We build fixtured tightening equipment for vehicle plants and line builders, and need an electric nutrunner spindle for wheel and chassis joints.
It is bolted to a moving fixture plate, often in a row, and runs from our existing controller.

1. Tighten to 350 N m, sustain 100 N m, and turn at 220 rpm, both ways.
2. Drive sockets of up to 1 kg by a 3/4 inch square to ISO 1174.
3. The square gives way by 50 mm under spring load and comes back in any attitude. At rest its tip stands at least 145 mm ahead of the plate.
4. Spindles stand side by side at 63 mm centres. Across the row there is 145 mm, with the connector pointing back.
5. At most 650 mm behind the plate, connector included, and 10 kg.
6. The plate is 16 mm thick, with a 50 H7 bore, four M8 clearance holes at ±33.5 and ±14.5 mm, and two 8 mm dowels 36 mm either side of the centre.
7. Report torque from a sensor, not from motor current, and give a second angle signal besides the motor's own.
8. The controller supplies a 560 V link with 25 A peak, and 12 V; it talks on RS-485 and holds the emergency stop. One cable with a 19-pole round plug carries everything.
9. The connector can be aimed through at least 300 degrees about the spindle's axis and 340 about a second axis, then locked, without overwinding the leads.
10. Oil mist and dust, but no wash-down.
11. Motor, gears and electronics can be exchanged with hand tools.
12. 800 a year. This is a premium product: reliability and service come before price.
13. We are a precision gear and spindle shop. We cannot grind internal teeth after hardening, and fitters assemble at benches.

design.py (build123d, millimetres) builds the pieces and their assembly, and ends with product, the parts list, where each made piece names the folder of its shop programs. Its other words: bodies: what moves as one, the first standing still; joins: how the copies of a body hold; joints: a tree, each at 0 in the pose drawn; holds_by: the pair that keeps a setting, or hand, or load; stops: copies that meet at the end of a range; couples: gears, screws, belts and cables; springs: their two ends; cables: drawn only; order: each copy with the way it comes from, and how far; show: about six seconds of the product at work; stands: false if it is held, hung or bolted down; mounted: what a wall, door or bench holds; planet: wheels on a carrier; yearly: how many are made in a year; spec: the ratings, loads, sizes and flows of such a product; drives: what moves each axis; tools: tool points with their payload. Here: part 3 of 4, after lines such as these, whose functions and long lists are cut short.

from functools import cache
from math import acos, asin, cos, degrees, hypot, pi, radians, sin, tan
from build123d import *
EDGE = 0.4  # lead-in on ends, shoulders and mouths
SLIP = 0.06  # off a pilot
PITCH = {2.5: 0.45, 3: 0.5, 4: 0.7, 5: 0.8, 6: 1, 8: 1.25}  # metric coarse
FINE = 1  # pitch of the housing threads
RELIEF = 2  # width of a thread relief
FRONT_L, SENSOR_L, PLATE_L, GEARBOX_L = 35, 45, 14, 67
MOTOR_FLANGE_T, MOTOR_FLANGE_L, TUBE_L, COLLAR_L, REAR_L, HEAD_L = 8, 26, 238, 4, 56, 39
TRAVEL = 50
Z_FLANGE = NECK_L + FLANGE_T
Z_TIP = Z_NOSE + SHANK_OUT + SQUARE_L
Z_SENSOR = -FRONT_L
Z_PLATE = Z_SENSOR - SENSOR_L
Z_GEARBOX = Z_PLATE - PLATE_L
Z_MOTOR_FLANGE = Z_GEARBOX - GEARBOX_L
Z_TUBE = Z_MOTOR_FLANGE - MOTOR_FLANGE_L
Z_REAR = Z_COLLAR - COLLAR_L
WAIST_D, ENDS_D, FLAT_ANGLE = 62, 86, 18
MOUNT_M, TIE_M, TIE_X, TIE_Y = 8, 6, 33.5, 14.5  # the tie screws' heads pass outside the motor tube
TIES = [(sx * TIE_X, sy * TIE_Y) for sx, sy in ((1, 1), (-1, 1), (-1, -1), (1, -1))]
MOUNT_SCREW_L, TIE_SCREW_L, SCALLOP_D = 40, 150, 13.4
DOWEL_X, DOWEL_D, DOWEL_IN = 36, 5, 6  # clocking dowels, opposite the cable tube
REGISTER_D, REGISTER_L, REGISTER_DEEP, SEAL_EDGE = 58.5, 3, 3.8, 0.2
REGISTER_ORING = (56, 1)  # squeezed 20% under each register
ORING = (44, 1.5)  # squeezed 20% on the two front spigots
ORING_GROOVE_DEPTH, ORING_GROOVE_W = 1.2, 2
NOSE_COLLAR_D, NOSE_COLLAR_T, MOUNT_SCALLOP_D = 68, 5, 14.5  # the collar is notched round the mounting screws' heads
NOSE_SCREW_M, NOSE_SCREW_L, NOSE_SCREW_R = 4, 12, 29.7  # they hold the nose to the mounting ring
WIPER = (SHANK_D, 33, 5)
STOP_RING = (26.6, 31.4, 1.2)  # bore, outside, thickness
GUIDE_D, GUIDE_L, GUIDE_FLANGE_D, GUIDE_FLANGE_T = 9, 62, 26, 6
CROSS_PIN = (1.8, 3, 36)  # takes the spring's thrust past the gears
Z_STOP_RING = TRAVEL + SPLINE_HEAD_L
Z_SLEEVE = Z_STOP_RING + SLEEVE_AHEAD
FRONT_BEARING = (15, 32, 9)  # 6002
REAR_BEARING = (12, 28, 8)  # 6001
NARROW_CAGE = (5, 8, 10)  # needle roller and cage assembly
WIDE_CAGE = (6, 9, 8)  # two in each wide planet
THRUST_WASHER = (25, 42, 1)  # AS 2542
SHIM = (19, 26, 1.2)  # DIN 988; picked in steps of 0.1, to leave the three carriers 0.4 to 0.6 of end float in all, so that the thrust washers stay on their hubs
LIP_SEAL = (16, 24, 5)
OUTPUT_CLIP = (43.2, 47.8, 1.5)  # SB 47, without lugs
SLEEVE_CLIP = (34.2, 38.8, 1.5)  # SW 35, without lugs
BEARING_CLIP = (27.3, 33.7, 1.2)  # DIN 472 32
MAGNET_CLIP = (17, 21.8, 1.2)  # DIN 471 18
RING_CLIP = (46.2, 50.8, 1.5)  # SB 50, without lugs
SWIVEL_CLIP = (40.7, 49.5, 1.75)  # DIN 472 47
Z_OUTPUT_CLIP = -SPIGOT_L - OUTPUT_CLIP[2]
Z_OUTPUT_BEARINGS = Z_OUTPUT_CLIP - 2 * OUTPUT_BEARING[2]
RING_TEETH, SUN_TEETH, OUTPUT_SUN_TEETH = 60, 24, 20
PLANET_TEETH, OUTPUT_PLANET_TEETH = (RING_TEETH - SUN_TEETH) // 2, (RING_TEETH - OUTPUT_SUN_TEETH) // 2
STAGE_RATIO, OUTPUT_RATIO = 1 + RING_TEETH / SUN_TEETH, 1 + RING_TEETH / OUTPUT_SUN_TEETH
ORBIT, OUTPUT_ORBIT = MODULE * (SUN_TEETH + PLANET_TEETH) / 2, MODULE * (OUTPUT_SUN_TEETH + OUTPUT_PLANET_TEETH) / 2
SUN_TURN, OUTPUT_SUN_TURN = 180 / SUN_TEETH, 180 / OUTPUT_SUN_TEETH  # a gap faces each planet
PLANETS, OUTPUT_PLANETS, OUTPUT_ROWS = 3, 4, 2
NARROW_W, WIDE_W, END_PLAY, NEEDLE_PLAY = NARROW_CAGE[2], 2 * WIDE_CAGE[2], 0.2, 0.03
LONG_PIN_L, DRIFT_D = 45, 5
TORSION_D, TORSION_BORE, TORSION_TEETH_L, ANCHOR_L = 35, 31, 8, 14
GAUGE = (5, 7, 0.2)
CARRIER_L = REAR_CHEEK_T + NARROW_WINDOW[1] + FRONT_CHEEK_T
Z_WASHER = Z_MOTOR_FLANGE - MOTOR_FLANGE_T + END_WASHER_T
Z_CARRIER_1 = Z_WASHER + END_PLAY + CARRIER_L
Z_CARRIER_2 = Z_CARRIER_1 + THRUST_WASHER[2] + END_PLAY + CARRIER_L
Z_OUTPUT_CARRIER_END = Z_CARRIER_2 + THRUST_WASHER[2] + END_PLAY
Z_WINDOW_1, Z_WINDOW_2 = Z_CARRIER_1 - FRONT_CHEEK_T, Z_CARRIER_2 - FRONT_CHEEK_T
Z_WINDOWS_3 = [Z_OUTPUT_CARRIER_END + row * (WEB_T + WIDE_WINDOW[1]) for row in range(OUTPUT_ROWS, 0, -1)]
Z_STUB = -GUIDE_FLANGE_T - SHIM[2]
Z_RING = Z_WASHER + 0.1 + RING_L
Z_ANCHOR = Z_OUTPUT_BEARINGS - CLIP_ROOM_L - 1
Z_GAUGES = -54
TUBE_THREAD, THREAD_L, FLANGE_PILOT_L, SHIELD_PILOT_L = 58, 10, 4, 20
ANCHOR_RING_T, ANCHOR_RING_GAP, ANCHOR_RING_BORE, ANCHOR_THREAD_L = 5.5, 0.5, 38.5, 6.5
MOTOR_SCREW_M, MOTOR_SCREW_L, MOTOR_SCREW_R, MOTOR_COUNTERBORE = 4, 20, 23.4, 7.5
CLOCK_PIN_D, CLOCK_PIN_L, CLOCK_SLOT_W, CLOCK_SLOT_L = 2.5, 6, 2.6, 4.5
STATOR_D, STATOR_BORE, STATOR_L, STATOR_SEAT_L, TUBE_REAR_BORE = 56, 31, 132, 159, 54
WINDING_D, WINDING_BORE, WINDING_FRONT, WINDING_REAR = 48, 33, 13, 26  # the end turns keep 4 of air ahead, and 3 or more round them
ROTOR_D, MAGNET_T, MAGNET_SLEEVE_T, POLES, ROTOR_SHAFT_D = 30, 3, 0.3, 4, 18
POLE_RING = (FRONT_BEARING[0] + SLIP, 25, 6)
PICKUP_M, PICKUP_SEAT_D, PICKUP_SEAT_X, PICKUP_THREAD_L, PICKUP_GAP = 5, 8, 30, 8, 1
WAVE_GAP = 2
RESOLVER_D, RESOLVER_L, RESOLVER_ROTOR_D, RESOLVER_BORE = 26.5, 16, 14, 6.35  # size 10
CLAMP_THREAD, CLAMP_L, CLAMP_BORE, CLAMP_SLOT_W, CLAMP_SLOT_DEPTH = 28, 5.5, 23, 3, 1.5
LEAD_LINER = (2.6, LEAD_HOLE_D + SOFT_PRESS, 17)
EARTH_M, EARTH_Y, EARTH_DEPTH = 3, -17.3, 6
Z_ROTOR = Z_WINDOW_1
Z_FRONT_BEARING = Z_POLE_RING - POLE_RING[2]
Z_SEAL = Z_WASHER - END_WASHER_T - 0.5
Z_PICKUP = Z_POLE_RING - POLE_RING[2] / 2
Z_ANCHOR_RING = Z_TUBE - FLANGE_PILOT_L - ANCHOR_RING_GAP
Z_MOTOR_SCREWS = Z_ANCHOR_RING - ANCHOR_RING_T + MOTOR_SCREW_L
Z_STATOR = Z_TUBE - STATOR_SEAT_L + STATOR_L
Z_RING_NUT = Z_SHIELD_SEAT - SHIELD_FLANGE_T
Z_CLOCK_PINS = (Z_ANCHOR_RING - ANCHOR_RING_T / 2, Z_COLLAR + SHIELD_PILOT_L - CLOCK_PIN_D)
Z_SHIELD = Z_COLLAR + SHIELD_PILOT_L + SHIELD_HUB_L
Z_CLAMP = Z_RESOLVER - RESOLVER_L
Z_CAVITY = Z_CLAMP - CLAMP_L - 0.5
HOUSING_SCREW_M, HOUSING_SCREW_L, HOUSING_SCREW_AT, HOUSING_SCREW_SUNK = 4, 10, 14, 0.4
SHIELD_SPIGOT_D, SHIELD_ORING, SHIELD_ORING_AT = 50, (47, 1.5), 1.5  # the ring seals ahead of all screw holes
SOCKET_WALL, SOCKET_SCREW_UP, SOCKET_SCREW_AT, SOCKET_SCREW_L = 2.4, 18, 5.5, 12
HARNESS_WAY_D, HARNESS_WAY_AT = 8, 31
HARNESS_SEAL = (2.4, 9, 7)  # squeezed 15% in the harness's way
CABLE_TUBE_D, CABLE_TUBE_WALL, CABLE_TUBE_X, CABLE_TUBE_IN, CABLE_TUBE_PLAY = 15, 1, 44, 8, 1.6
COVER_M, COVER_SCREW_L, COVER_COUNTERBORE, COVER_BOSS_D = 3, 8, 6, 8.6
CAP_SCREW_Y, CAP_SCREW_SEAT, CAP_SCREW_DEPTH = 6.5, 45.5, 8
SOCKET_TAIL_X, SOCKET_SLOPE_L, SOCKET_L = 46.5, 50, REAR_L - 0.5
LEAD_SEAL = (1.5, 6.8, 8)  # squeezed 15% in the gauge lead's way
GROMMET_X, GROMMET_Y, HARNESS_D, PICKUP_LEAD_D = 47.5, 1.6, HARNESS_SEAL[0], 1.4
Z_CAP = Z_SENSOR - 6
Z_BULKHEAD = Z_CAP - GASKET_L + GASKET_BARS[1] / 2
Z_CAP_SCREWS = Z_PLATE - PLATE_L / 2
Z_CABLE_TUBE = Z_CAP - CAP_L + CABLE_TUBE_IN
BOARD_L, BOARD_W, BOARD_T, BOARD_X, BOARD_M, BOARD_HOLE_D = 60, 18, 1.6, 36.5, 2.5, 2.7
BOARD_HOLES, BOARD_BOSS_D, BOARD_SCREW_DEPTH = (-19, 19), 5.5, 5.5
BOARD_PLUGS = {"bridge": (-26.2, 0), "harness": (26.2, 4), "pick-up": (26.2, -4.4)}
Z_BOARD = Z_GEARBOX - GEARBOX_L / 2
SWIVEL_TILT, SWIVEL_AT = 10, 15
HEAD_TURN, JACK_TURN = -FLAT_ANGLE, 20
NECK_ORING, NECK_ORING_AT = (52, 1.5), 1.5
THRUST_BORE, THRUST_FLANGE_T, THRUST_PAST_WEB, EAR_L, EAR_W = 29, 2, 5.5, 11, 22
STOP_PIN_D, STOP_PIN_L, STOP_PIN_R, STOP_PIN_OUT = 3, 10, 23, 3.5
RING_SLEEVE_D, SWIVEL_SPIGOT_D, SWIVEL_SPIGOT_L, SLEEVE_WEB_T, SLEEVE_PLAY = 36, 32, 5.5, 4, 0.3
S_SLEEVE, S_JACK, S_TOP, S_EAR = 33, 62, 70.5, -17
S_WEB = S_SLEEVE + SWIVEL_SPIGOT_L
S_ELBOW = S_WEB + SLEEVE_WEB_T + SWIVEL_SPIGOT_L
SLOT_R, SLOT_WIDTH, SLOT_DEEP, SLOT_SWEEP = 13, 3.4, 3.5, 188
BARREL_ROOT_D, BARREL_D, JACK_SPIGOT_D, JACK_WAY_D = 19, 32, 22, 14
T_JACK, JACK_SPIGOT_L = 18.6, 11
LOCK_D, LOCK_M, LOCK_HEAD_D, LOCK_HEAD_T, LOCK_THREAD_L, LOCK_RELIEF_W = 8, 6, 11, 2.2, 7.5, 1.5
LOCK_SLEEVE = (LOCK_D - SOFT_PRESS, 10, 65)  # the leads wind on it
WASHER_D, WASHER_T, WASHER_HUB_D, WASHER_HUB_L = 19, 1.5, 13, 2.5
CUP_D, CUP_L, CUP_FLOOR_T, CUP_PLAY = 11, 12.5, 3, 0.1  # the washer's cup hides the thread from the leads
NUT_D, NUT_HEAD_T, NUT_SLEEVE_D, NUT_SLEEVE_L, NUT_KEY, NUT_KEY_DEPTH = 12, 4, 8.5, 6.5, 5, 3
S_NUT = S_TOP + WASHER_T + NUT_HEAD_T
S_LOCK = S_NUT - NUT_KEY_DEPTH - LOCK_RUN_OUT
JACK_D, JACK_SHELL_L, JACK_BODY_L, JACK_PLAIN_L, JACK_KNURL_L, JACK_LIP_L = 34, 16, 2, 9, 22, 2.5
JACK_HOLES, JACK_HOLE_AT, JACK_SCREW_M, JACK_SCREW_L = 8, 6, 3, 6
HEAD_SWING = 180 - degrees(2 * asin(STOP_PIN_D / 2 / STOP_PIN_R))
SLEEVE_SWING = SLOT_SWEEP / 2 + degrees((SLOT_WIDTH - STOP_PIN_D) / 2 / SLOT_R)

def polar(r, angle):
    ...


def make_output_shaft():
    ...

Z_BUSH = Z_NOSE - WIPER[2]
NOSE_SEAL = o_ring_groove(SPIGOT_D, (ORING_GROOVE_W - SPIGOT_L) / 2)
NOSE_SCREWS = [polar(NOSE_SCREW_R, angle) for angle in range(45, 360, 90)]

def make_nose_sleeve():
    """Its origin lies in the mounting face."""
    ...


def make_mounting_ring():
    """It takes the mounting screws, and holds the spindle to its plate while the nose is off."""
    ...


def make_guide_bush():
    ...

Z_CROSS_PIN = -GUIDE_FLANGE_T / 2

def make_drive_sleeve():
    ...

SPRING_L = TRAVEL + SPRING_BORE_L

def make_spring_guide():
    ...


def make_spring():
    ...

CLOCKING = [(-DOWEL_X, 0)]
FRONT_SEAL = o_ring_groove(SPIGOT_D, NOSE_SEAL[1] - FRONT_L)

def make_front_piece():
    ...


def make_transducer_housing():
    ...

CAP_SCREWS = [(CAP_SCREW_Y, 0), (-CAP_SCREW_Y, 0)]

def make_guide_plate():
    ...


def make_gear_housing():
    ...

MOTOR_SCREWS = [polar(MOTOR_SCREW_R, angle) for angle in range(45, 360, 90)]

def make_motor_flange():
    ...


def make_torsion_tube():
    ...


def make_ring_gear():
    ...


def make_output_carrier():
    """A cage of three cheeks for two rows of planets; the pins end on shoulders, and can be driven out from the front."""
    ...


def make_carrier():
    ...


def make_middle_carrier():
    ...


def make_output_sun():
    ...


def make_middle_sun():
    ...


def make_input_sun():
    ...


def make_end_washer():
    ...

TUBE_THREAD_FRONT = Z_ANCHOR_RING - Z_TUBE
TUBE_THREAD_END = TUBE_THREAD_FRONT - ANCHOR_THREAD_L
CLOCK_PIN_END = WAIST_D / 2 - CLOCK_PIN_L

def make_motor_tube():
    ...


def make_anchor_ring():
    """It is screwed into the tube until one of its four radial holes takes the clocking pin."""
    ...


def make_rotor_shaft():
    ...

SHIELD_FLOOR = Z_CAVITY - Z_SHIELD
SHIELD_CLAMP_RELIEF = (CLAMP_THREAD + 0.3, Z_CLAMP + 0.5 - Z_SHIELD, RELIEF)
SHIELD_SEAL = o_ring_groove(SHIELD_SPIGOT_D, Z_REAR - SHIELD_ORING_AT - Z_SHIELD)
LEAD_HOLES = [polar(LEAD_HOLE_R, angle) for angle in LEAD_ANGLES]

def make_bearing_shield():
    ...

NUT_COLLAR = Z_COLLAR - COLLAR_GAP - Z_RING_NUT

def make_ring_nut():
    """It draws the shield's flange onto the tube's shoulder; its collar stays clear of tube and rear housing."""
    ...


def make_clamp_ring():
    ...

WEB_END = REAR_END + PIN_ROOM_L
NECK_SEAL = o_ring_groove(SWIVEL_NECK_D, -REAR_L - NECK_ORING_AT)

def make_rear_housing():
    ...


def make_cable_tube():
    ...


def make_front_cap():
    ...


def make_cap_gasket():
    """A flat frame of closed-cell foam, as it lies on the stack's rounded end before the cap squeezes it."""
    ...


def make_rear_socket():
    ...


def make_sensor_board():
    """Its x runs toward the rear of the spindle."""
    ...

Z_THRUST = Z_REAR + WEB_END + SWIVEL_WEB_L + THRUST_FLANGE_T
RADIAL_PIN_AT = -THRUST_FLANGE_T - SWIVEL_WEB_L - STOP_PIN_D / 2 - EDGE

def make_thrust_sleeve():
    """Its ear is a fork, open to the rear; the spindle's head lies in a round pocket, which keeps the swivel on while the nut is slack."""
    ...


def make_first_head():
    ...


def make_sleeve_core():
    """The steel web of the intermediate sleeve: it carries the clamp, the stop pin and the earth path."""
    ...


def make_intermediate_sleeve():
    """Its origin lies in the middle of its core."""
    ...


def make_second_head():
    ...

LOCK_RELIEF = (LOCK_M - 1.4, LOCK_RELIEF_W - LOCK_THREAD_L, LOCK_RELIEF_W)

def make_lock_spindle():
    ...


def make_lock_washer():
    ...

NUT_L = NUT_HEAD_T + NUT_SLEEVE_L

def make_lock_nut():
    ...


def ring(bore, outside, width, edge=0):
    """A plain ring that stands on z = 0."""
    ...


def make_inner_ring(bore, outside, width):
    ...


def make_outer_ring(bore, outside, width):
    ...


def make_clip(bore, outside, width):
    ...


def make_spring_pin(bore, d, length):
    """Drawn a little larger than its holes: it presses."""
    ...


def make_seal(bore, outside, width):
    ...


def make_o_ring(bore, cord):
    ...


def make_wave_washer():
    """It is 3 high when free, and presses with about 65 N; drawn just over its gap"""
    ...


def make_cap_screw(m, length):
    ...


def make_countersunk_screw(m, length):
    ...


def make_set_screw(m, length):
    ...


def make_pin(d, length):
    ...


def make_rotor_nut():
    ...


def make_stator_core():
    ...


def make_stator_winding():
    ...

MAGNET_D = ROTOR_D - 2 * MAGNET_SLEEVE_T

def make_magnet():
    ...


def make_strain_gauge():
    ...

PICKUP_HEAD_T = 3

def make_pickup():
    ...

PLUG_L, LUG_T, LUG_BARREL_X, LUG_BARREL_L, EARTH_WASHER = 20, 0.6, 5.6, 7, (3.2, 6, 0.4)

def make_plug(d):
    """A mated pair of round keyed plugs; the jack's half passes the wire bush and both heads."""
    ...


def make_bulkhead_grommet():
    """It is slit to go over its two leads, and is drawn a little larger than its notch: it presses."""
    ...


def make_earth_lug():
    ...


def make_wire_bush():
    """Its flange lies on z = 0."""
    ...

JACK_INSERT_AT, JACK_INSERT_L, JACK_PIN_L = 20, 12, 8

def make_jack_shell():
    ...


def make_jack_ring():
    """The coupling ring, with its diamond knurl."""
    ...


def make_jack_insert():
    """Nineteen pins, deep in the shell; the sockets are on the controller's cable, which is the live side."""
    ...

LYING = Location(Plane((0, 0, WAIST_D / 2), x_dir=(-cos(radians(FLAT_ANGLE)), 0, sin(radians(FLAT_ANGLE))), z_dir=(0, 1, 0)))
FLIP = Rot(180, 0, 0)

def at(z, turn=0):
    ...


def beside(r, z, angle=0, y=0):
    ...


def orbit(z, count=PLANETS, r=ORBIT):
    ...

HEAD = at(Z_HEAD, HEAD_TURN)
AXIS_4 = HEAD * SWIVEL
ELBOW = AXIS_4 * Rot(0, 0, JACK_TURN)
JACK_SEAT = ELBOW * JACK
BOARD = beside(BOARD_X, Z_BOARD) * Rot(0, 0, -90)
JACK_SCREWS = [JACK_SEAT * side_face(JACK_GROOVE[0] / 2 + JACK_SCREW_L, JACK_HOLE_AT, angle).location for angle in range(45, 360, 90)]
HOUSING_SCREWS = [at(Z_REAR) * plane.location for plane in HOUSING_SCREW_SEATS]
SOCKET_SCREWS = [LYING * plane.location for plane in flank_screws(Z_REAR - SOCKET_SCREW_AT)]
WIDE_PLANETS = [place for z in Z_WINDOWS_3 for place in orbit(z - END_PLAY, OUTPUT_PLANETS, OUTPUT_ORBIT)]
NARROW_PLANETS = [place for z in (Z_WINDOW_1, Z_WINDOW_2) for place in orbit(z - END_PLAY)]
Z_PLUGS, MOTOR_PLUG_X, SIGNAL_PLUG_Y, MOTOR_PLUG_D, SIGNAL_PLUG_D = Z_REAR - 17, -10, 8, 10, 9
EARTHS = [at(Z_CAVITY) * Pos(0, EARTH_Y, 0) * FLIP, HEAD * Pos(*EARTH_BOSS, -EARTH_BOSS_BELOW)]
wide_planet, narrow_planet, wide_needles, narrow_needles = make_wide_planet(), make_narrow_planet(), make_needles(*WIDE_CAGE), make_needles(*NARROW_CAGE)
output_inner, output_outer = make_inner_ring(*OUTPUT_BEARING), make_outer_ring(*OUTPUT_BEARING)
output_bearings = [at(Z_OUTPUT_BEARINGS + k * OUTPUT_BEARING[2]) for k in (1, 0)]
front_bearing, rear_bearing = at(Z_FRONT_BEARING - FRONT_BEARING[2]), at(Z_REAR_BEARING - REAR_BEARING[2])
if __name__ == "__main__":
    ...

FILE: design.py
    mount_screw, tie_screw = make_cap_screw(MOUNT_M, MOUNT_SCREW_L), make_cap_screw(TIE_M, TIE_SCREW_L)
    cap_screw, board_screw = make_cap_screw(COVER_M, COVER_SCREW_L), make_cap_screw(BOARD_M, 5)
    stop_pin, dowel, o_ring, magnet, gauge = make_pin(STOP_PIN_D, STOP_PIN_L), make_pin(DOWEL_D, 2 * DOWEL_IN), make_o_ring(*ORING), make_magnet(), make_strain_gauge()
    assembly = Compound(children=[
        at(0) * make_front_piece(),  # Front piece-1
        at(0) * make_nose_sleeve(),  # Nose sleeve-1
        at(Z_BUSH) * make_guide_bush(),  # Guide bush-1
        at(Z_BUSH) * make_seal(*WIPER),  # Wiper-1
        at(Z_FLANGE) * make_mounting_ring(),  # Mounting ring-1
        *[at(Z_FLANGE + NOSE_COLLAR_T) * Pos(*spot) * make_cap_screw(NOSE_SCREW_M, NOSE_SCREW_L) for spot in NOSE_SCREWS],  # Nose screw
        *[at(Z_FLANGE) * Pos(*spot) * mount_screw for spot in TIES],  # Mounting screw
        at(Z_TIP) * make_output_shaft(),  # Output shaft-1
        at(Z_SLEEVE) * make_drive_sleeve(),  # Drive sleeve-1
        at(Z_STOP_RING) * make_clip(*STOP_RING),  # Stop ring-1
        beside(-CROSS_PIN[2] / 2, Z_CROSS_PIN) * make_spring_pin(*CROSS_PIN),  # Cross pin-1
        at(GUIDE_L) * make_spring_guide(),  # Spring guide-1
        at(0) * make_spring(),  # Spring-1
        *[place * output_inner for place in output_bearings],  # Output bearing inner ring
        *[place * output_outer for place in output_bearings],  # Output bearing outer ring
        at(Z_OUTPUT_CLIP) * make_clip(*OUTPUT_CLIP),  # Output lock ring-1
        at(Z_OUTPUT_BEARINGS - SLEEVE_CLIP[2]) * make_clip(*SLEEVE_CLIP),  # Sleeve circlip-1
        *[at(z - ORING_GROOVE_W / 2) * o_ring for z in (NOSE_SEAL[1], FRONT_SEAL[1])],  # Housing seal
        *[at(z + side * (REGISTER_L + REGISTER_DEEP) / 2) * make_o_ring(*REGISTER_ORING) for z, side in ((Z_PLATE, 1), (Z_GEARBOX, -1), (Z_MOTOR_FLANGE, -1))],  # Register seal
        beside(WAIST_D / 2, Z_GAUGES) * ring(*LEAD_SEAL, EDGE),  # Lead seal-1
        at(Z_SENSOR) * make_transducer_housing(),  # Transducer housing-1
        at(Z_PLATE) * make_guide_plate(),  # Guide plate-1
        at(Z_GEARBOX) * make_gear_housing(),  # Gear housing-1
        at(Z_MOTOR_FLANGE) * make_motor_flange(),  # Motor flange-1
        *[at(z - DOWEL_IN) * Pos(*CLOCKING[0]) * dowel for z in (Z_SENSOR, Z_MOTOR_FLANGE)],  # Dowel
        at(Z_GEARBOX - DOWEL_IN + 1) * Pos(*CLOCKING[0]) * make_pin(DOWEL_D, PLATE_L + 2 * DOWEL_IN - 2),  # Long dowel-1
        *[at(Z_MOTOR_FLANGE - MOTOR_FLANGE_T) * Pos(*spot) * FLIP * tie_screw for spot in TIES],  # Tie screw
        at(Z_ANCHOR) * make_torsion_tube(),  # Torsion tube-1
        *[at(Z_GAUGES - GAUGE[1] / 2, 90 * k) * gauge for k in range(4)],  # Strain gauge
        at(Z_RING) * make_ring_gear(),  # Ring gear-1
        at(Z_RING - TORSION_TEETH_L - RING_CLIP[2]) * make_clip(*RING_CLIP),  # Gear lock ring-1
        at(Z_STUB) * make_output_carrier(),  # Output carrier-1
        at(Z_STUB) * ring(*SHIM),  # Shim-1
        *[place * wide_planet for place in WIDE_PLANETS],  # Wide planet
        *[place * narrow_planet for place in NARROW_PLANETS],  # Narrow planet
        *[place * Pos(0, 0, -k * WIDE_CAGE[2]) * wide_needles for place in WIDE_PLANETS for k in (1, 2)],  # Wide needles
        *[place * Pos(0, 0, -NARROW_W) * narrow_needles for place in NARROW_PLANETS],  # Narrow needles
        *[place * make_pin(WIDE_CAGE[0], LONG_PIN_L) for place in orbit(Z_OUTPUT_CARRIER_END, OUTPUT_PLANETS, OUTPUT_ORBIT)],  # Long planet pin
        *[place * make_pin(NARROW_CAGE[0], CARRIER_L) for z in (Z_CARRIER_1, Z_CARRIER_2) for place in orbit(z - CARRIER_L)],  # Short planet pin
        at(Z_CARRIER_1) * make_carrier(),  # Carrier-1
        at(Z_CARRIER_2) * make_middle_carrier(),  # Middle carrier-1
        *[at(z) * ring(*THRUST_WASHER) for z in (Z_CARRIER_1, Z_CARRIER_2)],  # Thrust washer
        at(Z_WINDOWS_3[0], OUTPUT_SUN_TURN) * make_output_sun(),  # Output sun-1
        at(Z_WINDOW_2, SUN_TURN) * make_middle_sun(),  # Middle sun-1
        at(Z_ROTOR, SUN_TURN) * make_input_sun(),  # Input sun-1
        at(Z_WASHER) * make_end_washer(),  # End washer-1
        at(Z_SEAL - LIP_SEAL[2]) * make_seal(*LIP_SEAL),  # Lip seal-1
        at(Z_ROTOR, SUN_TURN) * make_rotor_shaft(),  # Rotor shaft-1
        at(Z_FRONT_BEARING) * ring(*POLE_RING, 0.3),  # Pole ring-1
        beside(PICKUP_SEAT_X, Z_PICKUP) * make_pickup(),  # Angle pickup-1
        front_bearing * make_inner_ring(*FRONT_BEARING),  # Front bearing inner ring-1
        front_bearing * make_outer_ring(*FRONT_BEARING),  # Front bearing outer ring-1
        front_bearing * Pos(0, 0, -BEARING_CLIP[2]) * make_clip(*BEARING_CLIP),  # Bearing circlip-1
        at(Z_STATOR - STATOR_L) * ring(ROTOR_SHAFT_D + SLIP, MAGNET_D - 2 * MAGNET_T, STATOR_L, 0.3),  # Rotor core-1
        *[at(Z_STATOR - STATOR_L, 360 * k / POLES) * magnet for k in range(POLES)],  # Magnet
        at(Z_STATOR - STATOR_L) * ring(MAGNET_D, ROTOR_D, STATOR_L),  # Magnet sleeve-1
        at(Z_STATOR - STATOR_L - MAGNET_CLIP[2]) * make_clip(*MAGNET_CLIP),  # Rotor circlip-1
        at(Z_TUBE) * make_motor_tube(),  # Motor tube-1
        at(Z_ANCHOR_RING) * make_anchor_ring(),  # Anchor ring-1
        *[at(Z_MOTOR_SCREWS) * Pos(*spot) * make_cap_screw(MOTOR_SCREW_M, MOTOR_SCREW_L) for spot in MOTOR_SCREWS],  # Motor screw
        *[beside(CLOCK_PIN_END, z) * make_pin(CLOCK_PIN_D, CLOCK_PIN_L) for z in Z_CLOCK_PINS],  # Clocking pin
        at(Z_STATOR) * make_stator_core(),  # Stator core-1
        at(Z_STATOR) * make_stator_winding(),  # Stator winding-1
        rear_bearing * make_inner_ring(*REAR_BEARING),  # Rear bearing inner ring-1
        rear_bearing * make_outer_ring(*REAR_BEARING),  # Rear bearing outer ring-1
        rear_bearing * Pos(0, 0, -WAVE_GAP) * make_wave_washer(),  # Wave washer-1
        at(Z_SHIELD) * make_bearing_shield(),  # Bearing shield-1
        at(Z_RING_NUT) * make_ring_nut(),  # Ring nut-1
        *[at(Z_CAVITY - 1) * Pos(*spot) * ring(*LEAD_LINER, 0.2) for spot in LEAD_HOLES],  # Lead liner
        at(Z_SHIELD + SHIELD_SEAL[1] - ORING_GROOVE_W / 2) * make_o_ring(*SHIELD_ORING),  # Shield seal-1
        at(Z_CLAMP) * ring(RESOLVER_ROTOR_D + 0.6, RESOLVER_D - 0.02, RESOLVER_L, 0.3),  # Resolver stator-1
        at(Z_CLAMP) * ring(RESOLVER_BORE, RESOLVER_ROTOR_D, RESOLVER_L, 0.3),  # Resolver rotor-1
        at(Z_CLAMP) * make_clamp_ring(),  # Clamp ring-1
        at(Z_CLAMP - 1) * ring(5.3, 10, 1),  # Rotor washer-1
        at(Z_CLAMP - 1) * FLIP * make_rotor_nut(),  # Rotor nut-1
        *[place * make_earth_lug() for place in EARTHS],  # Earth lug
        *[place * Pos(0, 0, LUG_T) * ring(*EARTH_WASHER) for place in EARTHS],  # Earth washer
        *[place * Pos(0, 0, LUG_T + EARTH_WASHER[2]) * make_cap_screw(EARTH_M, 6) for place in EARTHS],  # Earth screw
        at(Z_PLUGS) * Pos(MOTOR_PLUG_X, 0) * make_plug(MOTOR_PLUG_D),  # Motor plug-1
        at(Z_PLUGS) * Pos(0, SIGNAL_PLUG_Y) * make_plug(SIGNAL_PLUG_D),  # Resolver plug-1
        at(Z_REAR) * make_rear_housing(),  # Rear housing-1
        *[place * make_countersunk_screw(HOUSING_SCREW_M, HOUSING_SCREW_L) for place in HOUSING_SCREWS],  # Housing screw
        beside(WAIST_D / 2 - HARNESS_SEAL[2], Z_REAR - HARNESS_WAY_AT) * ring(*HARNESS_SEAL, EDGE),  # Harness seal-1
        at(Z_REAR + NECK_SEAL[1] - ORING_GROOVE_W / 2) * make_o_ring(*NECK_ORING),  # Neck seal-1
        BOARD * make_sensor_board(),  # Sensor board-1
        *[BOARD * Pos(x, 0, BOARD_T) * board_screw for x in BOARD_HOLES],  # Board screw
        at(Z_CAP) * make_cap_gasket(),  # Cap gasket-1

        at(Z_BULKHEAD) * make_bulkhead_grommet(),  # Bulkhead grommet-1
        at(Z_CAP) * make_front_cap(),  # Front cap-1
        *[beside(CAP_SCREW_SEAT, Z_CAP_SCREWS, y=y) * cap_screw for y, _ in CAP_SCREWS],  # Cap screw
        at(Z_CABLE_TUBE - CABLE_TUBE_PLAY / 2) * Pos(CABLE_TUBE_X, 0) * make_cable_tube(),  # Cable tube-1
        at(Z_REAR - SOCKET_L) * make_rear_socket(),  # Rear socket-1
        *[place * make_countersunk_screw(COVER_M, SOCKET_SCREW_L) for place in SOCKET_SCREWS],  # Socket screw
        at(Z_THRUST, HEAD_TURN) * make_thrust_sleeve(),  # Thrust sleeve-1
        at(Z_THRUST + 0.1) * make_clip(*SWIVEL_CLIP),  # Swivel lock ring-1
        at(Z_REAR + WEB_END - STOP_PIN_OUT) * Pos(-STOP_PIN_R, 0) * stop_pin,  # Stop pin-1
        beside(THRUST_BORE / 2, Z_THRUST + RADIAL_PIN_AT, HEAD_TURN) * stop_pin,  # Stop pin-2
        AXIS_4 * Pos(-SLOT_R, 0, S_WEB + (SLEEVE_WEB_T - STOP_PIN_L) / 2) * stop_pin,  # Stop pin-3
        HEAD * make_first_head(),  # First head-1
        AXIS_4 * Pos(0, 0, S_WEB + SLEEVE_WEB_T / 2) * make_intermediate_sleeve(),  # Intermediate sleeve-1
        AXIS_4 * Pos(0, 0, S_WEB + SLEEVE_WEB_T / 2) * make_sleeve_core(),  # Sleeve core-1
        ELBOW * make_second_head(),  # Second head-1
        AXIS_4 * Pos(0, 0, S_LOCK) * make_lock_spindle(),  # Lock spindle-1
        AXIS_4 * Pos(0, 0, S_TOP + WASHER_T - CUP_L - 0.5 - LOCK_SLEEVE[2]) * ring(*LOCK_SLEEVE, 0.3),  # Spindle sleeve-1
        AXIS_4 * Pos(0, 0, S_TOP + WASHER_T) * make_lock_washer(),  # Lock washer-1
        AXIS_4 * Pos(0, 0, S_NUT) * make_lock_nut(),  # Lock nut-1
        JACK_SEAT * Pos(0, 0, JACK_SPIGOT_L) * make_wire_bush(),  # Wire bush-1
        JACK_SEAT * make_jack_shell(),  # Jack shell-1
        JACK_SEAT * make_jack_ring(),  # Jack ring-1
        JACK_SEAT * make_jack_insert(),  # Jack insert-1
        *[place * make_set_screw(JACK_SCREW_M, JACK_SCREW_L) for place in JACK_SCREWS],  # Jack set screw
    ])


# ---------------------------------------------------------------- the product
def point(place, *xyz):
    return [round(v, 3) for v in (place * Pos(*xyz or (0, 0, 0))).position]


def way(place, *xyz):
    return [round(v, 6) for v in (place * Pos(Vector(*xyz or (0, 0, 1)).normalized())).position - place.position]


def copies(name, last, first=1):
    return [f"{name}-{k}" for k in range(first, last + 1)]


def made(name, material, finish, **more):
    return {name: {"folder": name.lower().replace(" ", "_"), "material": material, "finish": finish, **more}}


def bought(name, what, material, finish, grams, **more):
    return {name: {"bought": what, "material": material, "finish": finish, "grams": grams, **more}}


def clip(name, what, grams):
    return bought(name, what, "spring steel", "blackened steel", grams, flexible=True)


def thread(male, d, pitch, z0, z1):
    return {"male": male, "d": d, "pitch": pitch, "from": [0, 0, z0], "to": [0, 0, z1]}


def put(names, direction, travel, **more):
    return {"put": [names] if isinstance(names, str) else names, "from": direction, "travel": travel, **more}


def first(name):
    return {"put": [name]}


def bearing(name, k=1):
    return [f"{name} inner ring-{k}", f"{name} outer ring-{k}"]


def cable(d, finish, *corners):
    """A cable through corners (body, frame, x, y, z), each rounded to a little over three diameters."""
    spots = [Vector(point(frame, *xyz)) for _, frame, *xyz in corners]
    legs = [(b - a).normalized() for a, b in zip(spots, spots[1:])]
    through = [(corners[0][0], spots[0], legs[0])]
    for k in range(1, len(spots) - 1):
        room = min((spots[k + side] - spots[k]).length for side in (-1, 1)) * 0.48
        cut = min(max(3.3 * d * tan(radians(legs[k - 1].get_angle(legs[k])) / 2), 2 * d), room if 1 < k < len(spots) - 2 else 1.5 * room)
        through += [(corners[k][0], spots[k] - legs[k - 1] * cut, legs[k - 1]), (corners[k][0], spots[k] + legs[k] * cut, legs[k])]
    through.append((corners[-1][0], spots[-1], legs[-1]))
    return {"d": d, "finish": finish, "through": [[body, [round(v, 2) for v in spot], [round(v, 3) for v in leg]] for body, spot, leg in through]}


def into_first_head(lane, side):
    """From the jack's insert, past the lock washer's cup and along the spindle's sleeve; three lanes lie on each side."""
    s, y, angle = ((-3.2, 2.6, 30), (0, 4.2, 62), (3.2, 2.6, 94))[lane]
    t, across = polar(7.6, angle)
    return [("second head", ELBOW, T_JACK + JACK_INSERT_AT, side * y, S_JACK + s), ("second head", ELBOW, 11, side * y, S_JACK + s),
            ("second head", ELBOW, t, side * across, S_JACK + s), ("first head", AXIS_4, t, side * across, S_WEB), ("first head", AXIS_4, t, side * across, 18)]


def through_swivel(lane, side, x):
    """On into the thrust sleeve, which the lead enters at x."""
    corners = into_first_head(lane, side)
    return [*corners, ("first head", HEAD, x, side * 8, -SWIVEL_AT - corners[-1][2]), ("frame", at(Z_THRUST), x, side * 8, -4)]


def fixed(*spots):
    return [("frame", LYING, *spot) for spot in spots]


def on_board(plug, high=0):
    x, y = BOARD_PLUGS[plug]
    return BOARD_X + BOARD_T + high, y, Z_BOARD - x


FORWARD, BACK, OUT = way(LYING), way(LYING, 0, 0, -1), way(LYING, 1, 0, 0)
UP_4, AXIS = way(AXIS_4), point(LYING)
CASE, ALLOY, ALUMINIUM, LIGHT_CASTING = "case-hardening steel 16MnCr5", "alloy steel 42CrMo4", "aluminium 6061-T6", "aluminium A356"
GREY, BLACK, BLACK_POWDER = "#85868c anodised", "#2b2b2e anodised", "#2b2b2e paint"
MOTOR = "frameless permanent-magnet servo motor 56 x 132, 4 poles, 560 V link, 2.6 N m rated, 9.2 N m peak at 25 A, 11000 rpm, with thermistor and taped end turns"
RESOLVER = "frameless resolver size 10, 7 V, 26.5 x 6.35 x 16"
CONNECTOR = "circular connector 34 mm, 19 pins (4 x 630 V 30 A, 15 signal), earth pin leading and bonded to the shell, with knurled coupling ring"
PHASES = ("brown", "black", "grey")
Z_WINDING = Z_STATOR - STATOR_L - WINDING_REAR
PLUG_PINS = [(MOTOR_PLUG_X + x, y) for x, y in (polar(2.4, angle) for angle in (60, 180, 300))]
Z_HARNESS_WAY = Z_REAR - HARNESS_WAY_AT
NARROW_COUNT = len(NARROW_PLANETS)
# name, its carrier's body and joint, teeth, place, and its copies: the gear, then the needles
PLANET_BODIES = [
    *[(f"planet 3{'abcdefgh'[k]}", "drive sleeve", "output", OUTPUT_PLANET_TEETH, place * Pos(0, 0, -WIDE_W / 2), [f"Wide planet-{k + 1}", *copies("Wide needles", 2 * k + 2, 2 * k + 1)])
      for k, place in enumerate(WIDE_PLANETS)],
    *[(f"planet {k // PLANETS + 1}{'abc'[k % PLANETS]}", *[f"carrier {k // PLANETS + 1}"] * 2, PLANET_TEETH, place * Pos(0, 0, -NARROW_W / 2), [f"Narrow planet-{k + 1}", f"Narrow needles-{k + 1}"])
      for k, place in enumerate(NARROW_PLANETS)]]


def into_windows(carrier_joint):
    """The steps that slide a carrier's planets, with their needles, into its windows."""
    return [put(f"@{name}", way(place, 1, 0, 0), 20) for name, _, joint, _, place, _ in PLANET_BODIES if joint == carrier_joint]


product = {
    "name": "Electric tightening spindle, 62 mm, 350 N m",
    "yearly": 800,
    "pieces": {
        **made("Output shaft", ALLOY, "steel"),
        **made("Nose sleeve", "steel C45", "nickel"),
        **made("Mounting ring", "steel C45", "nickel"),
        **made("Guide bush", "phosphor bronze", "bronze"),
        **made("Drive sleeve", CASE, "steel"),
        **made("Spring guide", "free-cutting steel 11SMnPb30", "steel"),
        **made("Spring", "spring steel", "steel"),
        **made("Front piece", ALLOY, "#8d8f8e phosphated steel"),
        **made("Transducer housing", ALUMINIUM, "#65666c anodised"),
        **made("Guide plate", ALUMINIUM, "#8d8f8e anodised"),
        **made("Gear housing", ALUMINIUM, GREY),
        **made("Motor flange", ALUMINIUM, GREY),
        **made("Torsion tube", "stainless steel 420", "stainless steel"),
        **made("Ring gear", ALLOY, "steel"),
        **made("Output carrier", CASE, "steel"),
        **made("Wide planet", CASE, "steel"),
        **made("Narrow planet", CASE, "steel"),
        **made("Carrier", CASE, "steel"),
        **made("Middle carrier", CASE, "steel"),
        **made("Output sun", CASE, "steel"),
        **made("Middle sun", CASE, "steel"),
        **made("Input sun", CASE, "steel"),
        **made("End washer", "spring steel", "steel"),
        **made("Motor tube", ALUMINIUM, BLACK, threads=[thread(False, TUBE_THREAD, FINE, TUBE_THREAD_FRONT, TUBE_THREAD_END), thread(False, TUBE_THREAD, FINE, THREAD_L - TUBE_L, -TUBE_L)]),
        **made("Anchor ring", "steel C45", "blackened steel", threads=[thread(True, TUBE_THREAD, FINE, 0, -ANCHOR_RING_T)]),
        **made("Rotor shaft", ALLOY, "steel"),
        **made("Bearing shield", ALUMINIUM, "aluminium", threads=[thread(False, CLAMP_THREAD, FINE, SHIELD_FLOOR, SHIELD_CLAMP_RELIEF[1] - RELIEF)]),
        **made("Ring nut", "steel C45", "#58595c phosphated steel", threads=[thread(True, TUBE_THREAD, FINE, 0, NUT_COLLAR + RELIEF)]),
        **made("Clamp ring", "brass C360", "brass", threads=[thread(True, CLAMP_THREAD, FINE, 0, -CLAMP_L)]),
        **made("Rear housing", ALUMINIUM, BLACK),
        **made("Cable tube", "stainless steel 304", "polished stainless steel"),
        **made("Front cap", "PA6-GF30", "#38383b plastic"),
        **made("Cap gasket", "foam", "black foam"),
        **made("Rear socket", "PA6-GF30", "#2b2b2e plastic"),
        **made("Sensor board", "FR4", "green"),
        **made("Thrust sleeve", ALLOY, "blackened steel"),
        **made("First head", LIGHT_CASTING, BLACK_POWDER),
        **made("Intermediate sleeve", "PA6-GF30", "#f7d417 plastic"),
        **made("Sleeve core", "stainless steel 420", "stainless steel"),
        **made("Second head", LIGHT_CASTING, BLACK_POWDER),
        **made("Lock spindle", ALLOY, "zinc steel", threads=[thread(True, LOCK_M, PITCH[LOCK_M], 0, LOCK_RELIEF[1])]),
        **made("Lock washer", "free-cutting steel 11SMnPb30", "blackened steel"),
        **made("Lock nut", "stainless steel 303", "stainless steel", threads=[thread(False, LOCK_M, PITCH[LOCK_M], -NUT_KEY_DEPTH, -NUT_L)]),
        "Mounting screw": {"bought": f"ISO4762 M{MOUNT_M}x{MOUNT_SCREW_L}", "finish": "zinc steel"},
        "Nose screw": {"bought": f"ISO4762 M{NOSE_SCREW_M}x{NOSE_SCREW_L}", "finish": "zinc steel"},
        "Tie screw": {"bought": f"ISO4762 M{TIE_M}x{TIE_SCREW_L}", "finish": "zinc steel"},
        "Motor screw": {"bought": f"ISO4762 M{MOTOR_SCREW_M}x{MOTOR_SCREW_L}"},
        "Cap screw": {"bought": "ISO4762 M3x8", "finish": "blackened steel"},
        "Socket screw": {"bought": f"ISO10642 M{COVER_M}x{SOCKET_SCREW_L}", "finish": "blackened steel"},
        "Board screw": {"bought": "ISO4762 M2.5x5"},
        "Earth screw": {"bought": "ISO4762 M3x6"},
        "Housing screw": {"bought": f"ISO10642 M{HOUSING_SCREW_M}x{HOUSING_SCREW_L}", "finish": "zinc steel"},
        "Jack set screw": {"bought": f"ISO4026 M{JACK_SCREW_M}x{JACK_SCREW_L}"},
        "Rotor nut": {"bought": "ISO7040 M5"},
        "Rotor washer": {"bought": "ISO7089 M5"},
        "Dowel": {"bought": "ISO2338 5x12"},
        "Long dowel": {"bought": "ISO2338 5x24"},
        "Clocking pin": {"bought": f"ISO2338 {CLOCK_PIN_D}x{CLOCK_PIN_L}"},
        "Shield seal": {"bought": "ORING 47x1.5", "material": "rubber NBR"},
        "Neck seal": {"bought": "ORING 52x1.5", "material": "rubber NBR"},
        "Housing seal": {"bought": "ORING 44x1.5", "material": "rubber NBR"},
        "Register seal": {"bought": "ORING 56x1", "material": "rubber NBR"},
        **bought("Lead seal", "rubber cable grommet for a 6 hole and a 1.5 cable, 8 long", "rubber NBR", "black rubber", 0.3),
        **bought("Harness seal", "slit rubber cable grommet for an 8 hole and a 2.4 cable, 7 long", "rubber NBR", "black rubber", 0.5),
        **bought("Bulkhead grommet", "slit rubber cable grommet for an 8 notch and two cables", "rubber NBR", "black rubber", 0.3),
        **bought("Lead liner", "PTFE insulating tube 2.6x4.1x17", "PTFE", "white plastic", 0.3),
        **bought("Spindle sleeve", "PTFE insulating tube 7.9x10x65", "PTFE", "white plastic", 4),
        **bought("Wire bush", "flanged plastic bush 12x14x20, as a cable grommet", "PA6", "dark grey plastic", 1.3),
        **bought("Stop pin", "hardened dowel pin ISO 8734 3x10", "bearing steel 100Cr6", "steel", 0.55),
        **bought("Cross pin", "spring pin ISO 8752 3x36", "spring steel", "blackened steel", 1.2),
        **bought("Earth washer", "serrated lock washer DIN 6798 A3.2", "spring steel", "zinc steel", 0.05),
        **bought("Long planet pin", "hardened dowel pin ISO 8734 6x45", "bearing steel 100Cr6", "steel", 9.9),
        **bought("Short planet pin", "hardened dowel pin ISO 8734 5x20", "bearing steel 100Cr6", "steel", 3),
        **bought("Wide needles", "needle bearing K6x9x8, rollers and cage", "bearing steel 100Cr6", "steel", 0.8),
        **bought("Narrow needles", "needle bearing K5x8x10, rollers and cage", "bearing steel 100Cr6", "steel", 0.9),
        **bought("Thrust washer", "hardened thrust washer AS 2542, 25x42x1", "bearing steel 100Cr6", "steel", 7),
        **bought("Shim", "shim ring DIN 988 19x26x1.2", "spring steel", "steel", 2.3),
        **{f"{name} {side} ring": {"bought": f"BEARING {number}"} for name, number in (("Front bearing", 6002), ("Rear bearing", 6001)) for side in ("inner", "outer")},
        **bought("Output bearing inner ring", "ball bearing 6807-2RS 35x47x7", "bearing steel 100Cr6", "steel", 11),
        **bought("Output bearing outer ring", "ball bearing 6807-2RS 35x47x7", "bearing steel 100Cr6", "steel", 18),
        **bought("Wiper", "rod wiper 25x33x5", "rubber NBR", "black rubber", 2),
        **bought("Lip seal", "rotary shaft seal 16x24x5", "rubber FKM", "black rubber", 2),
        **clip("Stop ring", "spiral retaining ring for a 30 bore", 2),
        **clip("Output lock ring", "snap ring SB 47", 3.5),
        **clip("Gear lock ring", "snap ring SB 50", 4),
        **clip("Sleeve circlip", "snap ring SW 35", 3),
        **clip("Rotor circlip", "circlip DIN 471 18x1.2", 1),
        **clip("Bearing circlip", "circlip DIN 472 32x1.2", 2),
        **clip("Swivel lock ring", "circlip DIN 472 47x1.75", 6),
        **clip("Wave washer", "wave spring washer for a 28 bearing seat, 0.3 thick, 3 high", 0.4),
        **bought("Stator core", MOTOR, "electrical steel M270-35A", "dark grey paint", 1280),
        **bought("Stator winding", MOTOR, "copper", "copper", 480),
        **bought("Rotor core", MOTOR, "steel C45", "steel", 180),
        **bought("Magnet", MOTOR, "NdFeB", "nickel", 55),
        **bought("Magnet sleeve", MOTOR, "stainless steel 304", "stainless steel", 29),
        **bought("Resolver stator", RESOLVER, "electrical steel M270-35A", "steel", 32),
        **bought("Resolver rotor", RESOLVER, "electrical steel M270-35A", "copper", 12),
        **bought("Pole ring", "magnetic encoder ring 15x25x6, 32 poles", "steel C45", "dark grey plastic", 12),
        **bought("Angle pickup", "Hall sensor M5, two tracks, 5 V", "stainless steel 303", "stainless steel", 3, threads=[thread(True, PICKUP_M, PITCH[PICKUP_M], 0, -PICKUP_THREAD_L)]),
        **bought("Strain gauge", "foil strain gauge, 45 degree grid, 1000 ohm", "PET", "copper", 0.02),
        **bought("Earth lug", "ring terminal M3, 1.5 to 3 mm2", "copper", "tin", 0.6),
        **bought("Motor plug", "round keyed plug and socket, 3 poles, 630 V 30 A", "PA6 V0", "white plastic", 5),
        **bought("Resolver plug", "round keyed plug and socket, 8 poles, 50 V 2 A", "PA6 V0", "white plastic", 2),
        **bought("Jack shell", CONNECTOR, ALUMINIUM, "#64686b paint", 40,
                 threads=[{"male": False, "d": JACK_SCREW_M, "pitch": PITCH[JACK_SCREW_M], "from": [*polar(JACK_D / 2, a), JACK_HOLE_AT], "to": [*polar(JACK_SPIGOT_D / 2, a), JACK_HOLE_AT]}
                          for a in range(45, 360, 90)]),
        **bought("Jack ring", CONNECTOR, ALUMINIUM, "#5c6064 paint", 19),
        **bought("Jack insert", CONNECTOR, "PBT-GF30 V0", "black plastic", 16),
    },
    "bodies": {
        "frame": ["Front piece-1"],
        "drive sleeve": ["Drive sleeve-1", "Stop ring-1", "Cross pin-1", "Spring guide-1", "Spring-1", "Sleeve circlip-1", *copies("Output bearing inner ring", 2),
                         "Output carrier-1", "Shim-1", *copies("Long planet pin", OUTPUT_PLANETS)],
        "shaft": ["Output shaft-1"],
        "carrier 2": ["Middle carrier-1", "Output sun-1", "Thrust washer-2", *copies("Short planet pin", NARROW_COUNT, PLANETS + 1)],
        "carrier 1": ["Carrier-1", "Middle sun-1", "Thrust washer-1", *copies("Short planet pin", PLANETS)],
        **{name: parts for name, *_, parts in PLANET_BODIES},
        "rotor": ["Rotor shaft-1", "Input sun-1", "Pole ring-1", "Front bearing inner ring-1", "Rear bearing inner ring-1", "Rotor core-1",
                  *copies("Magnet", POLES), "Magnet sleeve-1", "Rotor circlip-1", "Resolver rotor-1", "Rotor washer-1", "Rotor nut-1"],
        "first head": ["First head-1", "Thrust sleeve-1", "Lock spindle-1", "Spindle sleeve-1", "Lock washer-1", "Lock nut-1", "Stop pin-2", "Earth lug-2", "Earth washer-2", "Earth screw-2"],
        "sleeve": ["Intermediate sleeve-1", "Sleeve core-1", "Stop pin-3"],
        "second head": ["Second head-1", "Wire bush-1", "Jack shell-1", "Jack ring-1", "Jack insert-1", *copies("Jack set screw", 4)],
    },
    # The mounting screws take 25 N m, the tie screws 9, the motor and nose screws 3, the housing screws 2.5, and the ring nut 60 from a pin spanner.
    # The pick-up, the clamp ring and all screws under M6 but the earth screws go in with sealing threadlocker;
    # the two end faces of the motor tube's joints and the jack's spigot are wetted with flange sealant, and close metal on metal.
    "joins": [
        *[[a, b, "press"] for a, b in (
            ("Guide bush-1", "Nose sleeve-1"), ("Wiper-1", "Nose sleeve-1"), ("Lip seal-1", "Motor flange-1"),
            ("Output bearing inner ring-1", "Drive sleeve-1"), ("Output bearing inner ring-2", "Drive sleeve-1"),
            ("Front bearing inner ring-1", "Rotor shaft-1"), ("Rear bearing inner ring-1", "Rotor shaft-1"),
            ("Clocking pin-1", "Motor tube-1"), ("Clocking pin-2", "Motor tube-1"), ("Spindle sleeve-1", "Lock spindle-1"),
            ("Harness seal-1", "Rear housing-1"), ("Bulkhead grommet-1", "Front cap-1"),
            ("Dowel-1", "Front piece-1"), ("Dowel-2", "Gear housing-1"), ("Long dowel-1", "Guide plate-1"),
            ("Stop pin-1", "Rear housing-1"), ("Stop pin-2", "Thrust sleeve-1"), ("Stop pin-3", "Sleeve core-1"),
            ("Cross pin-1", "Drive sleeve-1"), ("Cross pin-1", "Spring guide-1"), ("Lead seal-1", "Transducer housing-1"), ("Wire bush-1", "Second head-1"))],
        *[[pin, "Output carrier-1", "press"] for pin in copies("Long planet pin", OUTPUT_PLANETS)],
        *[[pin, "Middle carrier-1", "press"] for pin in copies("Short planet pin", NARROW_COUNT, PLANETS + 1)],
        *[[pin, "Carrier-1", "press"] for pin in copies("Short planet pin", PLANETS)],
        *[[liner, "Bearing shield-1", "press"] for liner in copies("Lead liner", len(LEAD_HOLES))],
        *[[a, b, "snap"] for a, b in (  # retaining rings, sprung into their grooves with pliers
            ("Stop ring-1", "Drive sleeve-1"), ("Sleeve circlip-1", "Drive sleeve-1"), ("Output lock ring-1", "Front piece-1"), ("Gear lock ring-1", "Ring gear-1"),
            ("Bearing circlip-1", "Motor flange-1"), ("Rotor circlip-1", "Rotor shaft-1"), ("Swivel lock ring-1", "Rear housing-1"))],
        ["Stator core-1", "Motor tube-1", "glue"],
        ["Rotor core-1", "Rotor shaft-1", "glue"],
        ["Pole ring-1", "Rotor shaft-1", "glue"],
        ["Input sun-1", "Rotor shaft-1", "glue"],  # the spline drives; the retaining compound shuts it against grease
        ["Middle sun-1", "Carrier-1", "glue"],  # the splines drive; the retaining compound keeps each sun on its shoulder
        ["Output sun-1", "Middle carrier-1", "glue"],
        ["Cap gasket-1", "Gear housing-1", "glue"],  # self-adhesive
        ["Intermediate sleeve-1", "Sleeve core-1", "overmould"],
        *[[gauge_copy, "Torsion tube-1", "glue"] for gauge_copy in copies("Strain gauge", 4)],
    ],
    "joints": [
        {"name": "output", "type": "hinge", "on": "frame", "moves": "drive sleeve", "at": AXIS, "axis": FORWARD},
        {"name": "telescope", "type": "slide", "on": "drive sleeve", "moves": "shaft", "at": point(at(Z_STOP_RING)), "axis": BACK, "range": [0, TRAVEL]},
        *[{"name": name, "type": "hinge", "on": "frame", "moves": name, "at": point(at(z)), "axis": FORWARD} for name, z in (("carrier 2", Z_CARRIER_2), ("carrier 1", Z_CARRIER_1), ("rotor", Z_FRONT_BEARING))],
        *[{"name": name, "type": "hinge", "on": body, "moves": name, "at": point(place), "axis": FORWARD} for name, body, _, _, place, _ in PLANET_BODIES],
        # At 3 N m the lock nut pulls 2.5 kN through both heads, and clamps both swivels by friction.
        {"name": "first swivel", "type": "hinge", "on": "frame", "moves": "first head", "at": point(HEAD), "axis": FORWARD, "range": [-HEAD_SWING - HEAD_TURN, HEAD_SWING - HEAD_TURN],
         "holds_by": ["First head-1", "Rear housing-1"]},
        # The second swivel turns 380 degrees: the head runs through its slot, and then takes the sleeve through the other.
        {"name": "second swivel sleeve", "type": "hinge", "on": "first head", "moves": "sleeve", "at": point(AXIS_4, 0, 0, S_WEB), "axis": UP_4,
         "range": [-SLEEVE_SWING, SLEEVE_SWING], "holds_by": ["Sleeve core-1", "First head-1"]},
        {"name": "second swivel head", "type": "hinge", "on": "sleeve", "moves": "second head", "at": point(AXIS_4, 0, 0, S_ELBOW), "axis": UP_4,
         "range": [-SLEEVE_SWING - JACK_TURN, SLEEVE_SWING - JACK_TURN], "holds_by": ["Second head-1", "Sleeve core-1"]},
    ],
    "stops": [
        {"joint": "telescope", "at": 0, "between": ["Output shaft-1", "Stop ring-1"]},
        {"joint": "telescope", "at": TRAVEL, "between": ["Output shaft-1", "Spring guide-1"]},
        *[{"joint": "first swivel", "at": side * HEAD_SWING - HEAD_TURN, "between": ["Stop pin-2", "Stop pin-1"]} for side in (-1, 1)],
        *[{"joint": "second swivel sleeve", "at": side * SLEEVE_SWING, "between": ["Stop pin-3", "First head-1"]} for side in (-1, 1)],
        *[{"joint": "second swivel head", "at": side * SLEEVE_SWING - JACK_TURN, "between": ["Second head-1", "Stop pin-3"]} for side in (-1, 1)],
    ],
    "couples": [
        *[{"follows": name, "drive": joint, "ratio": -RING_TEETH / teeth, "between": [parts[0], "Ring gear-1"], "planet": True} for name, _, joint, teeth, _, parts in PLANET_BODIES],
        {"follows": "carrier 2", "drive": "output", "ratio": OUTPUT_RATIO, "between": ["Output sun-1", "Wide planet-1"], "planet": True},
        {"follows": "carrier 1", "drive": "carrier 2", "ratio": STAGE_RATIO, "between": ["Middle sun-1", f"Narrow planet-{PLANETS + 1}"], "planet": True},
        {"follows": "rotor", "drive": "carrier 1", "ratio": STAGE_RATIO, "between": ["Input sun-1", "Narrow planet-1"], "planet": True},
    ],
    "springs": [{"copy": "Spring-1", "from": ["drive sleeve", point(at(0))], "to": ["shaft", point(at(SPRING_L))]}],
    # 9.2 N m peak and 2.6 N m rated at the motor, through 49 to 1 at an efficiency of 0.9, give 406 and 115 N m, and 379 with magnets 60 K warmer;
    # the controller shuts off at 350. 220 rpm take 10800 at the motor.
    "drives": [{"joint": "output", "by": ["Stator core-1", "Magnet sleeve-1"], "rated": 100, "peak": 350, "speed": 1320, "brake": False}],
    "tools": [{"on": "Output shaft-1", "at": point(at(Z_TIP)), "payload_kg": 1}],
    # Rails, all from the controller through the jack; its emergency stop cuts the drive on two channels:
    #   motor, three phases from a 560 V link, 7 A rated, 25 A peak: three 1.5 mm2 PTFE wires by the motor plug to the winding
    #   protective earth: the jack's earth pin is bonded to its shell, which four set screws hold on the second head's bare spigot;
    #     1.5 mm2 goes on to a lug in the first head, and from the same crimp to a lug on the bare shield, which is screwed to tube and rear housing
    #   resolver, 7 V 50 mA, and the winding's thermistor: one screened cable by the resolver plug
    #   12 V, 60 mA, fused in the controller, and RS-485: one screened four-core cable through the cable tube to the sensor board;
    #     its five-pole plug fits neither of the board's four-pole 5 V sockets
    #   5 V, 50 mA, from the board's regulator: the gauge bridge (amplifier, filter and 16-bit converter, with a shunt check before each cycle)
    #     and the Hall pick-up (counter inputs)
    # The jack comes with its six leads, plugs and lugs on. They are threaded through both heads before the lock spindle goes in, and are
    # plugged and screwed on while the rear housing stands off. Their 60 mm of slack then lies in it, and winds on the spindle's sleeve; they are drawn taut
    "cables": [
        *[cable(2.2, f"{colour} plastic", *through_swivel(*lane), *fixed((*pin, Z_PLUGS - PLUG_L - 5), (*pin, Z_PLUGS - PLUG_L)))
          for colour, lane, pin in zip(PHASES, ((0, 1, -8), (1, -1, -8), (2, -1, -3)), PLUG_PINS)],
        *[cable(2.2, f"{colour} plastic", *fixed((*pin, Z_PLUGS), (*pin, Z_PLUGS + 4), (*hole, Z_CAVITY - 6), (*hole, Z_WINDING)))
          for colour, pin, hole in zip(PHASES, PLUG_PINS, LEAD_HOLES)],
        cable(2.2, "green plastic", *into_first_head(0, -1), ("first head", EARTHS[1], LUG_BARREL_X + 1, 1, 5)),
        cable(2.2, "green plastic", ("first head", EARTHS[1], LUG_BARREL_X, 0, LUG_BARREL_L), ("first head", EARTHS[1], LUG_BARREL_X, 0, 16),
              *fixed((0, -12, Z_THRUST), (LUG_BARREL_X, EARTH_Y, Z_REAR - 14), (LUG_BARREL_X, EARTH_Y, Z_CAVITY - LUG_BARREL_L))),
        cable(2.6, "blue plastic", *through_swivel(1, 1, 0), *fixed((0, SIGNAL_PLUG_Y, Z_PLUGS - PLUG_L))),
        cable(2.2, "blue plastic", *fixed((0, SIGNAL_PLUG_Y - 1.5, Z_PLUGS), (0, SIGNAL_PLUG_Y - 1.5, Z_PLUGS + 6), (0, 9.5, Z_CAVITY - 6), (0, 9.5, Z_CLAMP))),
        cable(1.4, "white plastic", *fixed((0, SIGNAL_PLUG_Y + 2, Z_PLUGS), (0, SIGNAL_PLUG_Y + 2, Z_PLUGS + 4), (*LEAD_HOLES[3], Z_CAVITY - 6), (*LEAD_HOLES[3], Z_WINDING))),
        cable(HARNESS_D, "violet plastic", *through_swivel(2, 1, 8),
              *fixed((8, 0, Z_HARNESS_WAY), (CABLE_TUBE_X, 0, Z_HARNESS_WAY), (CABLE_TUBE_X, 0, Z_CABLE_TUBE + 4), (GROMMET_X, GROMMET_Y, Z_PICKUP + 3),
                     (GROMMET_X, GROMMET_Y, on_board("harness")[2] - 2), on_board("harness"))),
        cable(PICKUP_LEAD_D, "red plastic", *fixed((PICKUP_SEAT_X + PICKUP_HEAD_T, 0, Z_PICKUP), (GROMMET_X, -GROMMET_Y, Z_PICKUP),
                                                   (GROMMET_X, -GROMMET_Y, on_board("pick-up")[2]), on_board("pick-up"))),
        cable(LEAD_SEAL[0], "orange plastic", *fixed((TORSION_D / 2 + GAUGE[2], 0, Z_GAUGES), (46, 0, Z_GAUGES), (47, 0, on_board("bridge")[2]), on_board("bridge"))),
    ],
    "order": [
        first("Front piece-1"),
        {"group": "drive", "steps": [
            first("Drive sleeve-1"), put("Spring guide-1", FORWARD, 85), put("Cross pin-1", OUT, 40),
            put(bearing("Output bearing", 1), BACK, 22), put(bearing("Output bearing", 2), BACK, 15), put("Sleeve circlip-1", BACK, 8)]},
        put("@drive", FORWARD, 30),
        put("Output lock ring-1", FORWARD, 90),
        put(["Housing seal-2", "Dowel-1"], BACK, 12),
        put("Transducer housing-1", BACK, 12),
        {"group": "transducer", "steps": [
            first("Torsion tube-1"), *[put(f"Strain gauge-{k + 1}", way(LYING, *polar(1, 90 * k), 0), 12) for k in range(4)]]},
        {"group": "ring", "steps": [first("Ring gear-1"), put("Gear lock ring-1", FORWARD, 14), put("@transducer", FORWARD, 14)]},
        put("@ring", BACK, 60),
        put("Lead seal-1", OUT, 14),
        put("Register seal-1", BACK, 100),
        {"group": "plate", "steps": [first("Guide plate-1"), put("Long dowel-1", BACK, 24)]},
        put("@plate", BACK, 100),
        {"group": "housing", "steps": [first("Gear housing-1"), put("Register seal-2", FORWARD, 6), put("Dowel-2", BACK, 16)]},
        put("@housing", BACK, 80),
        *[{"group": name, "steps": [first(gear), *[put(cage, BACK, 18) for cage in cages]]} for name, *_, (gear, *cages) in PLANET_BODIES],
        put("Shim-1", BACK, 170),
        {"group": "stage 3", "steps": [first("Output carrier-1"), *into_windows("output"), put(copies("Long planet pin", OUTPUT_PLANETS), BACK, 48)]},
        put("@stage 3", BACK, 170),
        {"group": "stage 2", "steps": [
            first("Middle carrier-1"), *into_windows("carrier 2"), put(copies("Short planet pin", NARROW_COUNT, PLANETS + 1), BACK, 22),
            put("Thrust washer-2", FORWARD, 5), put("Output sun-1", FORWARD, 10)]},
        put("@stage 2", BACK, 90),
        {"group": "stage 1", "steps": [
            first("Carrier-1"), *into_windows("carrier 1"), put(copies("Short planet pin", PLANETS), BACK, 22), put("Thrust washer-1", FORWARD, 5), put("Middle sun-1", FORWARD, 10)]},
        put("@stage 1", BACK, 40),
        {"group": "rotor", "steps": [
            first("Rotor shaft-1"), put("Rotor circlip-1", BACK, 80), put(["Rotor core-1", *copies("Magnet", POLES), "Magnet sleeve-1"], FORWARD, 195),
            put(bearing("Rear bearing"), BACK, 38), put("Bearing circlip-1", FORWARD, 42), put(bearing("Front bearing"), FORWARD, 42), put("Pole ring-1", FORWARD, 32)]},
        {"group": "flange", "steps": [first("Motor flange-1"), put("Lip seal-1", FORWARD, 16), put("@rotor", BACK, 52), put("Input sun-1", FORWARD, 26)]},
        {"group": "shield", "steps": [first("Bearing shield-1"), put(copies("Lead liner", len(LEAD_HOLES)), FORWARD, 40), put("Wave washer-1", FORWARD, 14)]},
        # The shield slides on over the winding's leads; the rotor goes in straight, led by a mandrel through the shield. The motor is tested before it is fitted.
        {"group": "motor", "steps": [
            first("Motor tube-1"), put(["Stator core-1", "Stator winding-1"], FORWARD, 190), put("Anchor ring-1", FORWARD, 14), put(copies("Clocking pin", 2), OUT, 10),
            put("@shield", BACK, 45), put("Ring nut-1", BACK, 38), put("@flange", FORWARD, 245), put(copies("Motor screw", 4), FORWARD, 45),
            put(["Resolver stator-1", "Resolver rotor-1"], BACK, 56), put("Rotor washer-1", BACK, 38), put("Rotor nut-1", BACK, 38), put("Clamp ring-1", BACK, 38),
            put("Angle pickup-1", OUT, 32), put("End washer-1", FORWARD, 18), put("Register seal-3", FORWARD, 14), put("Shield seal-1", BACK, 22)]},
        put("@motor", BACK, 22),
        put(copies("Tie screw", 4), BACK, 155),
        {"group": "rear", "steps": [
            first("Rear housing-1"), put("Thrust sleeve-1", FORWARD, 80), put("Swivel lock ring-1", FORWARD, 50), put("Stop pin-1", BACK, 18), put("Stop pin-2", way(HEAD, 1, 0, 0), 16),
            put("Neck seal-1", BACK, 30), put("Harness seal-1", OUT, 10)]},
        {"group": "sleeve", "steps": [first("Sleeve core-1"), put("Intermediate sleeve-1", UP_4, 14),  # it is moulded round its core
                                      put("Stop pin-3", UP_4, 14)]},
        {"group": "jack", "steps": [
            first("Second head-1"), put("Wire bush-1", way(JACK_SEAT), 22), put(["Jack shell-1", "Jack ring-1", "Jack insert-1"], way(JACK_SEAT), 16),
            *[put(f"Jack set screw-{k + 1}", way(place), 10) for k, place in enumerate(JACK_SCREWS)]]},
        {"group": "spindle", "steps": [first("Lock spindle-1"), put("Spindle sleeve-1", UP_4, 80)]},
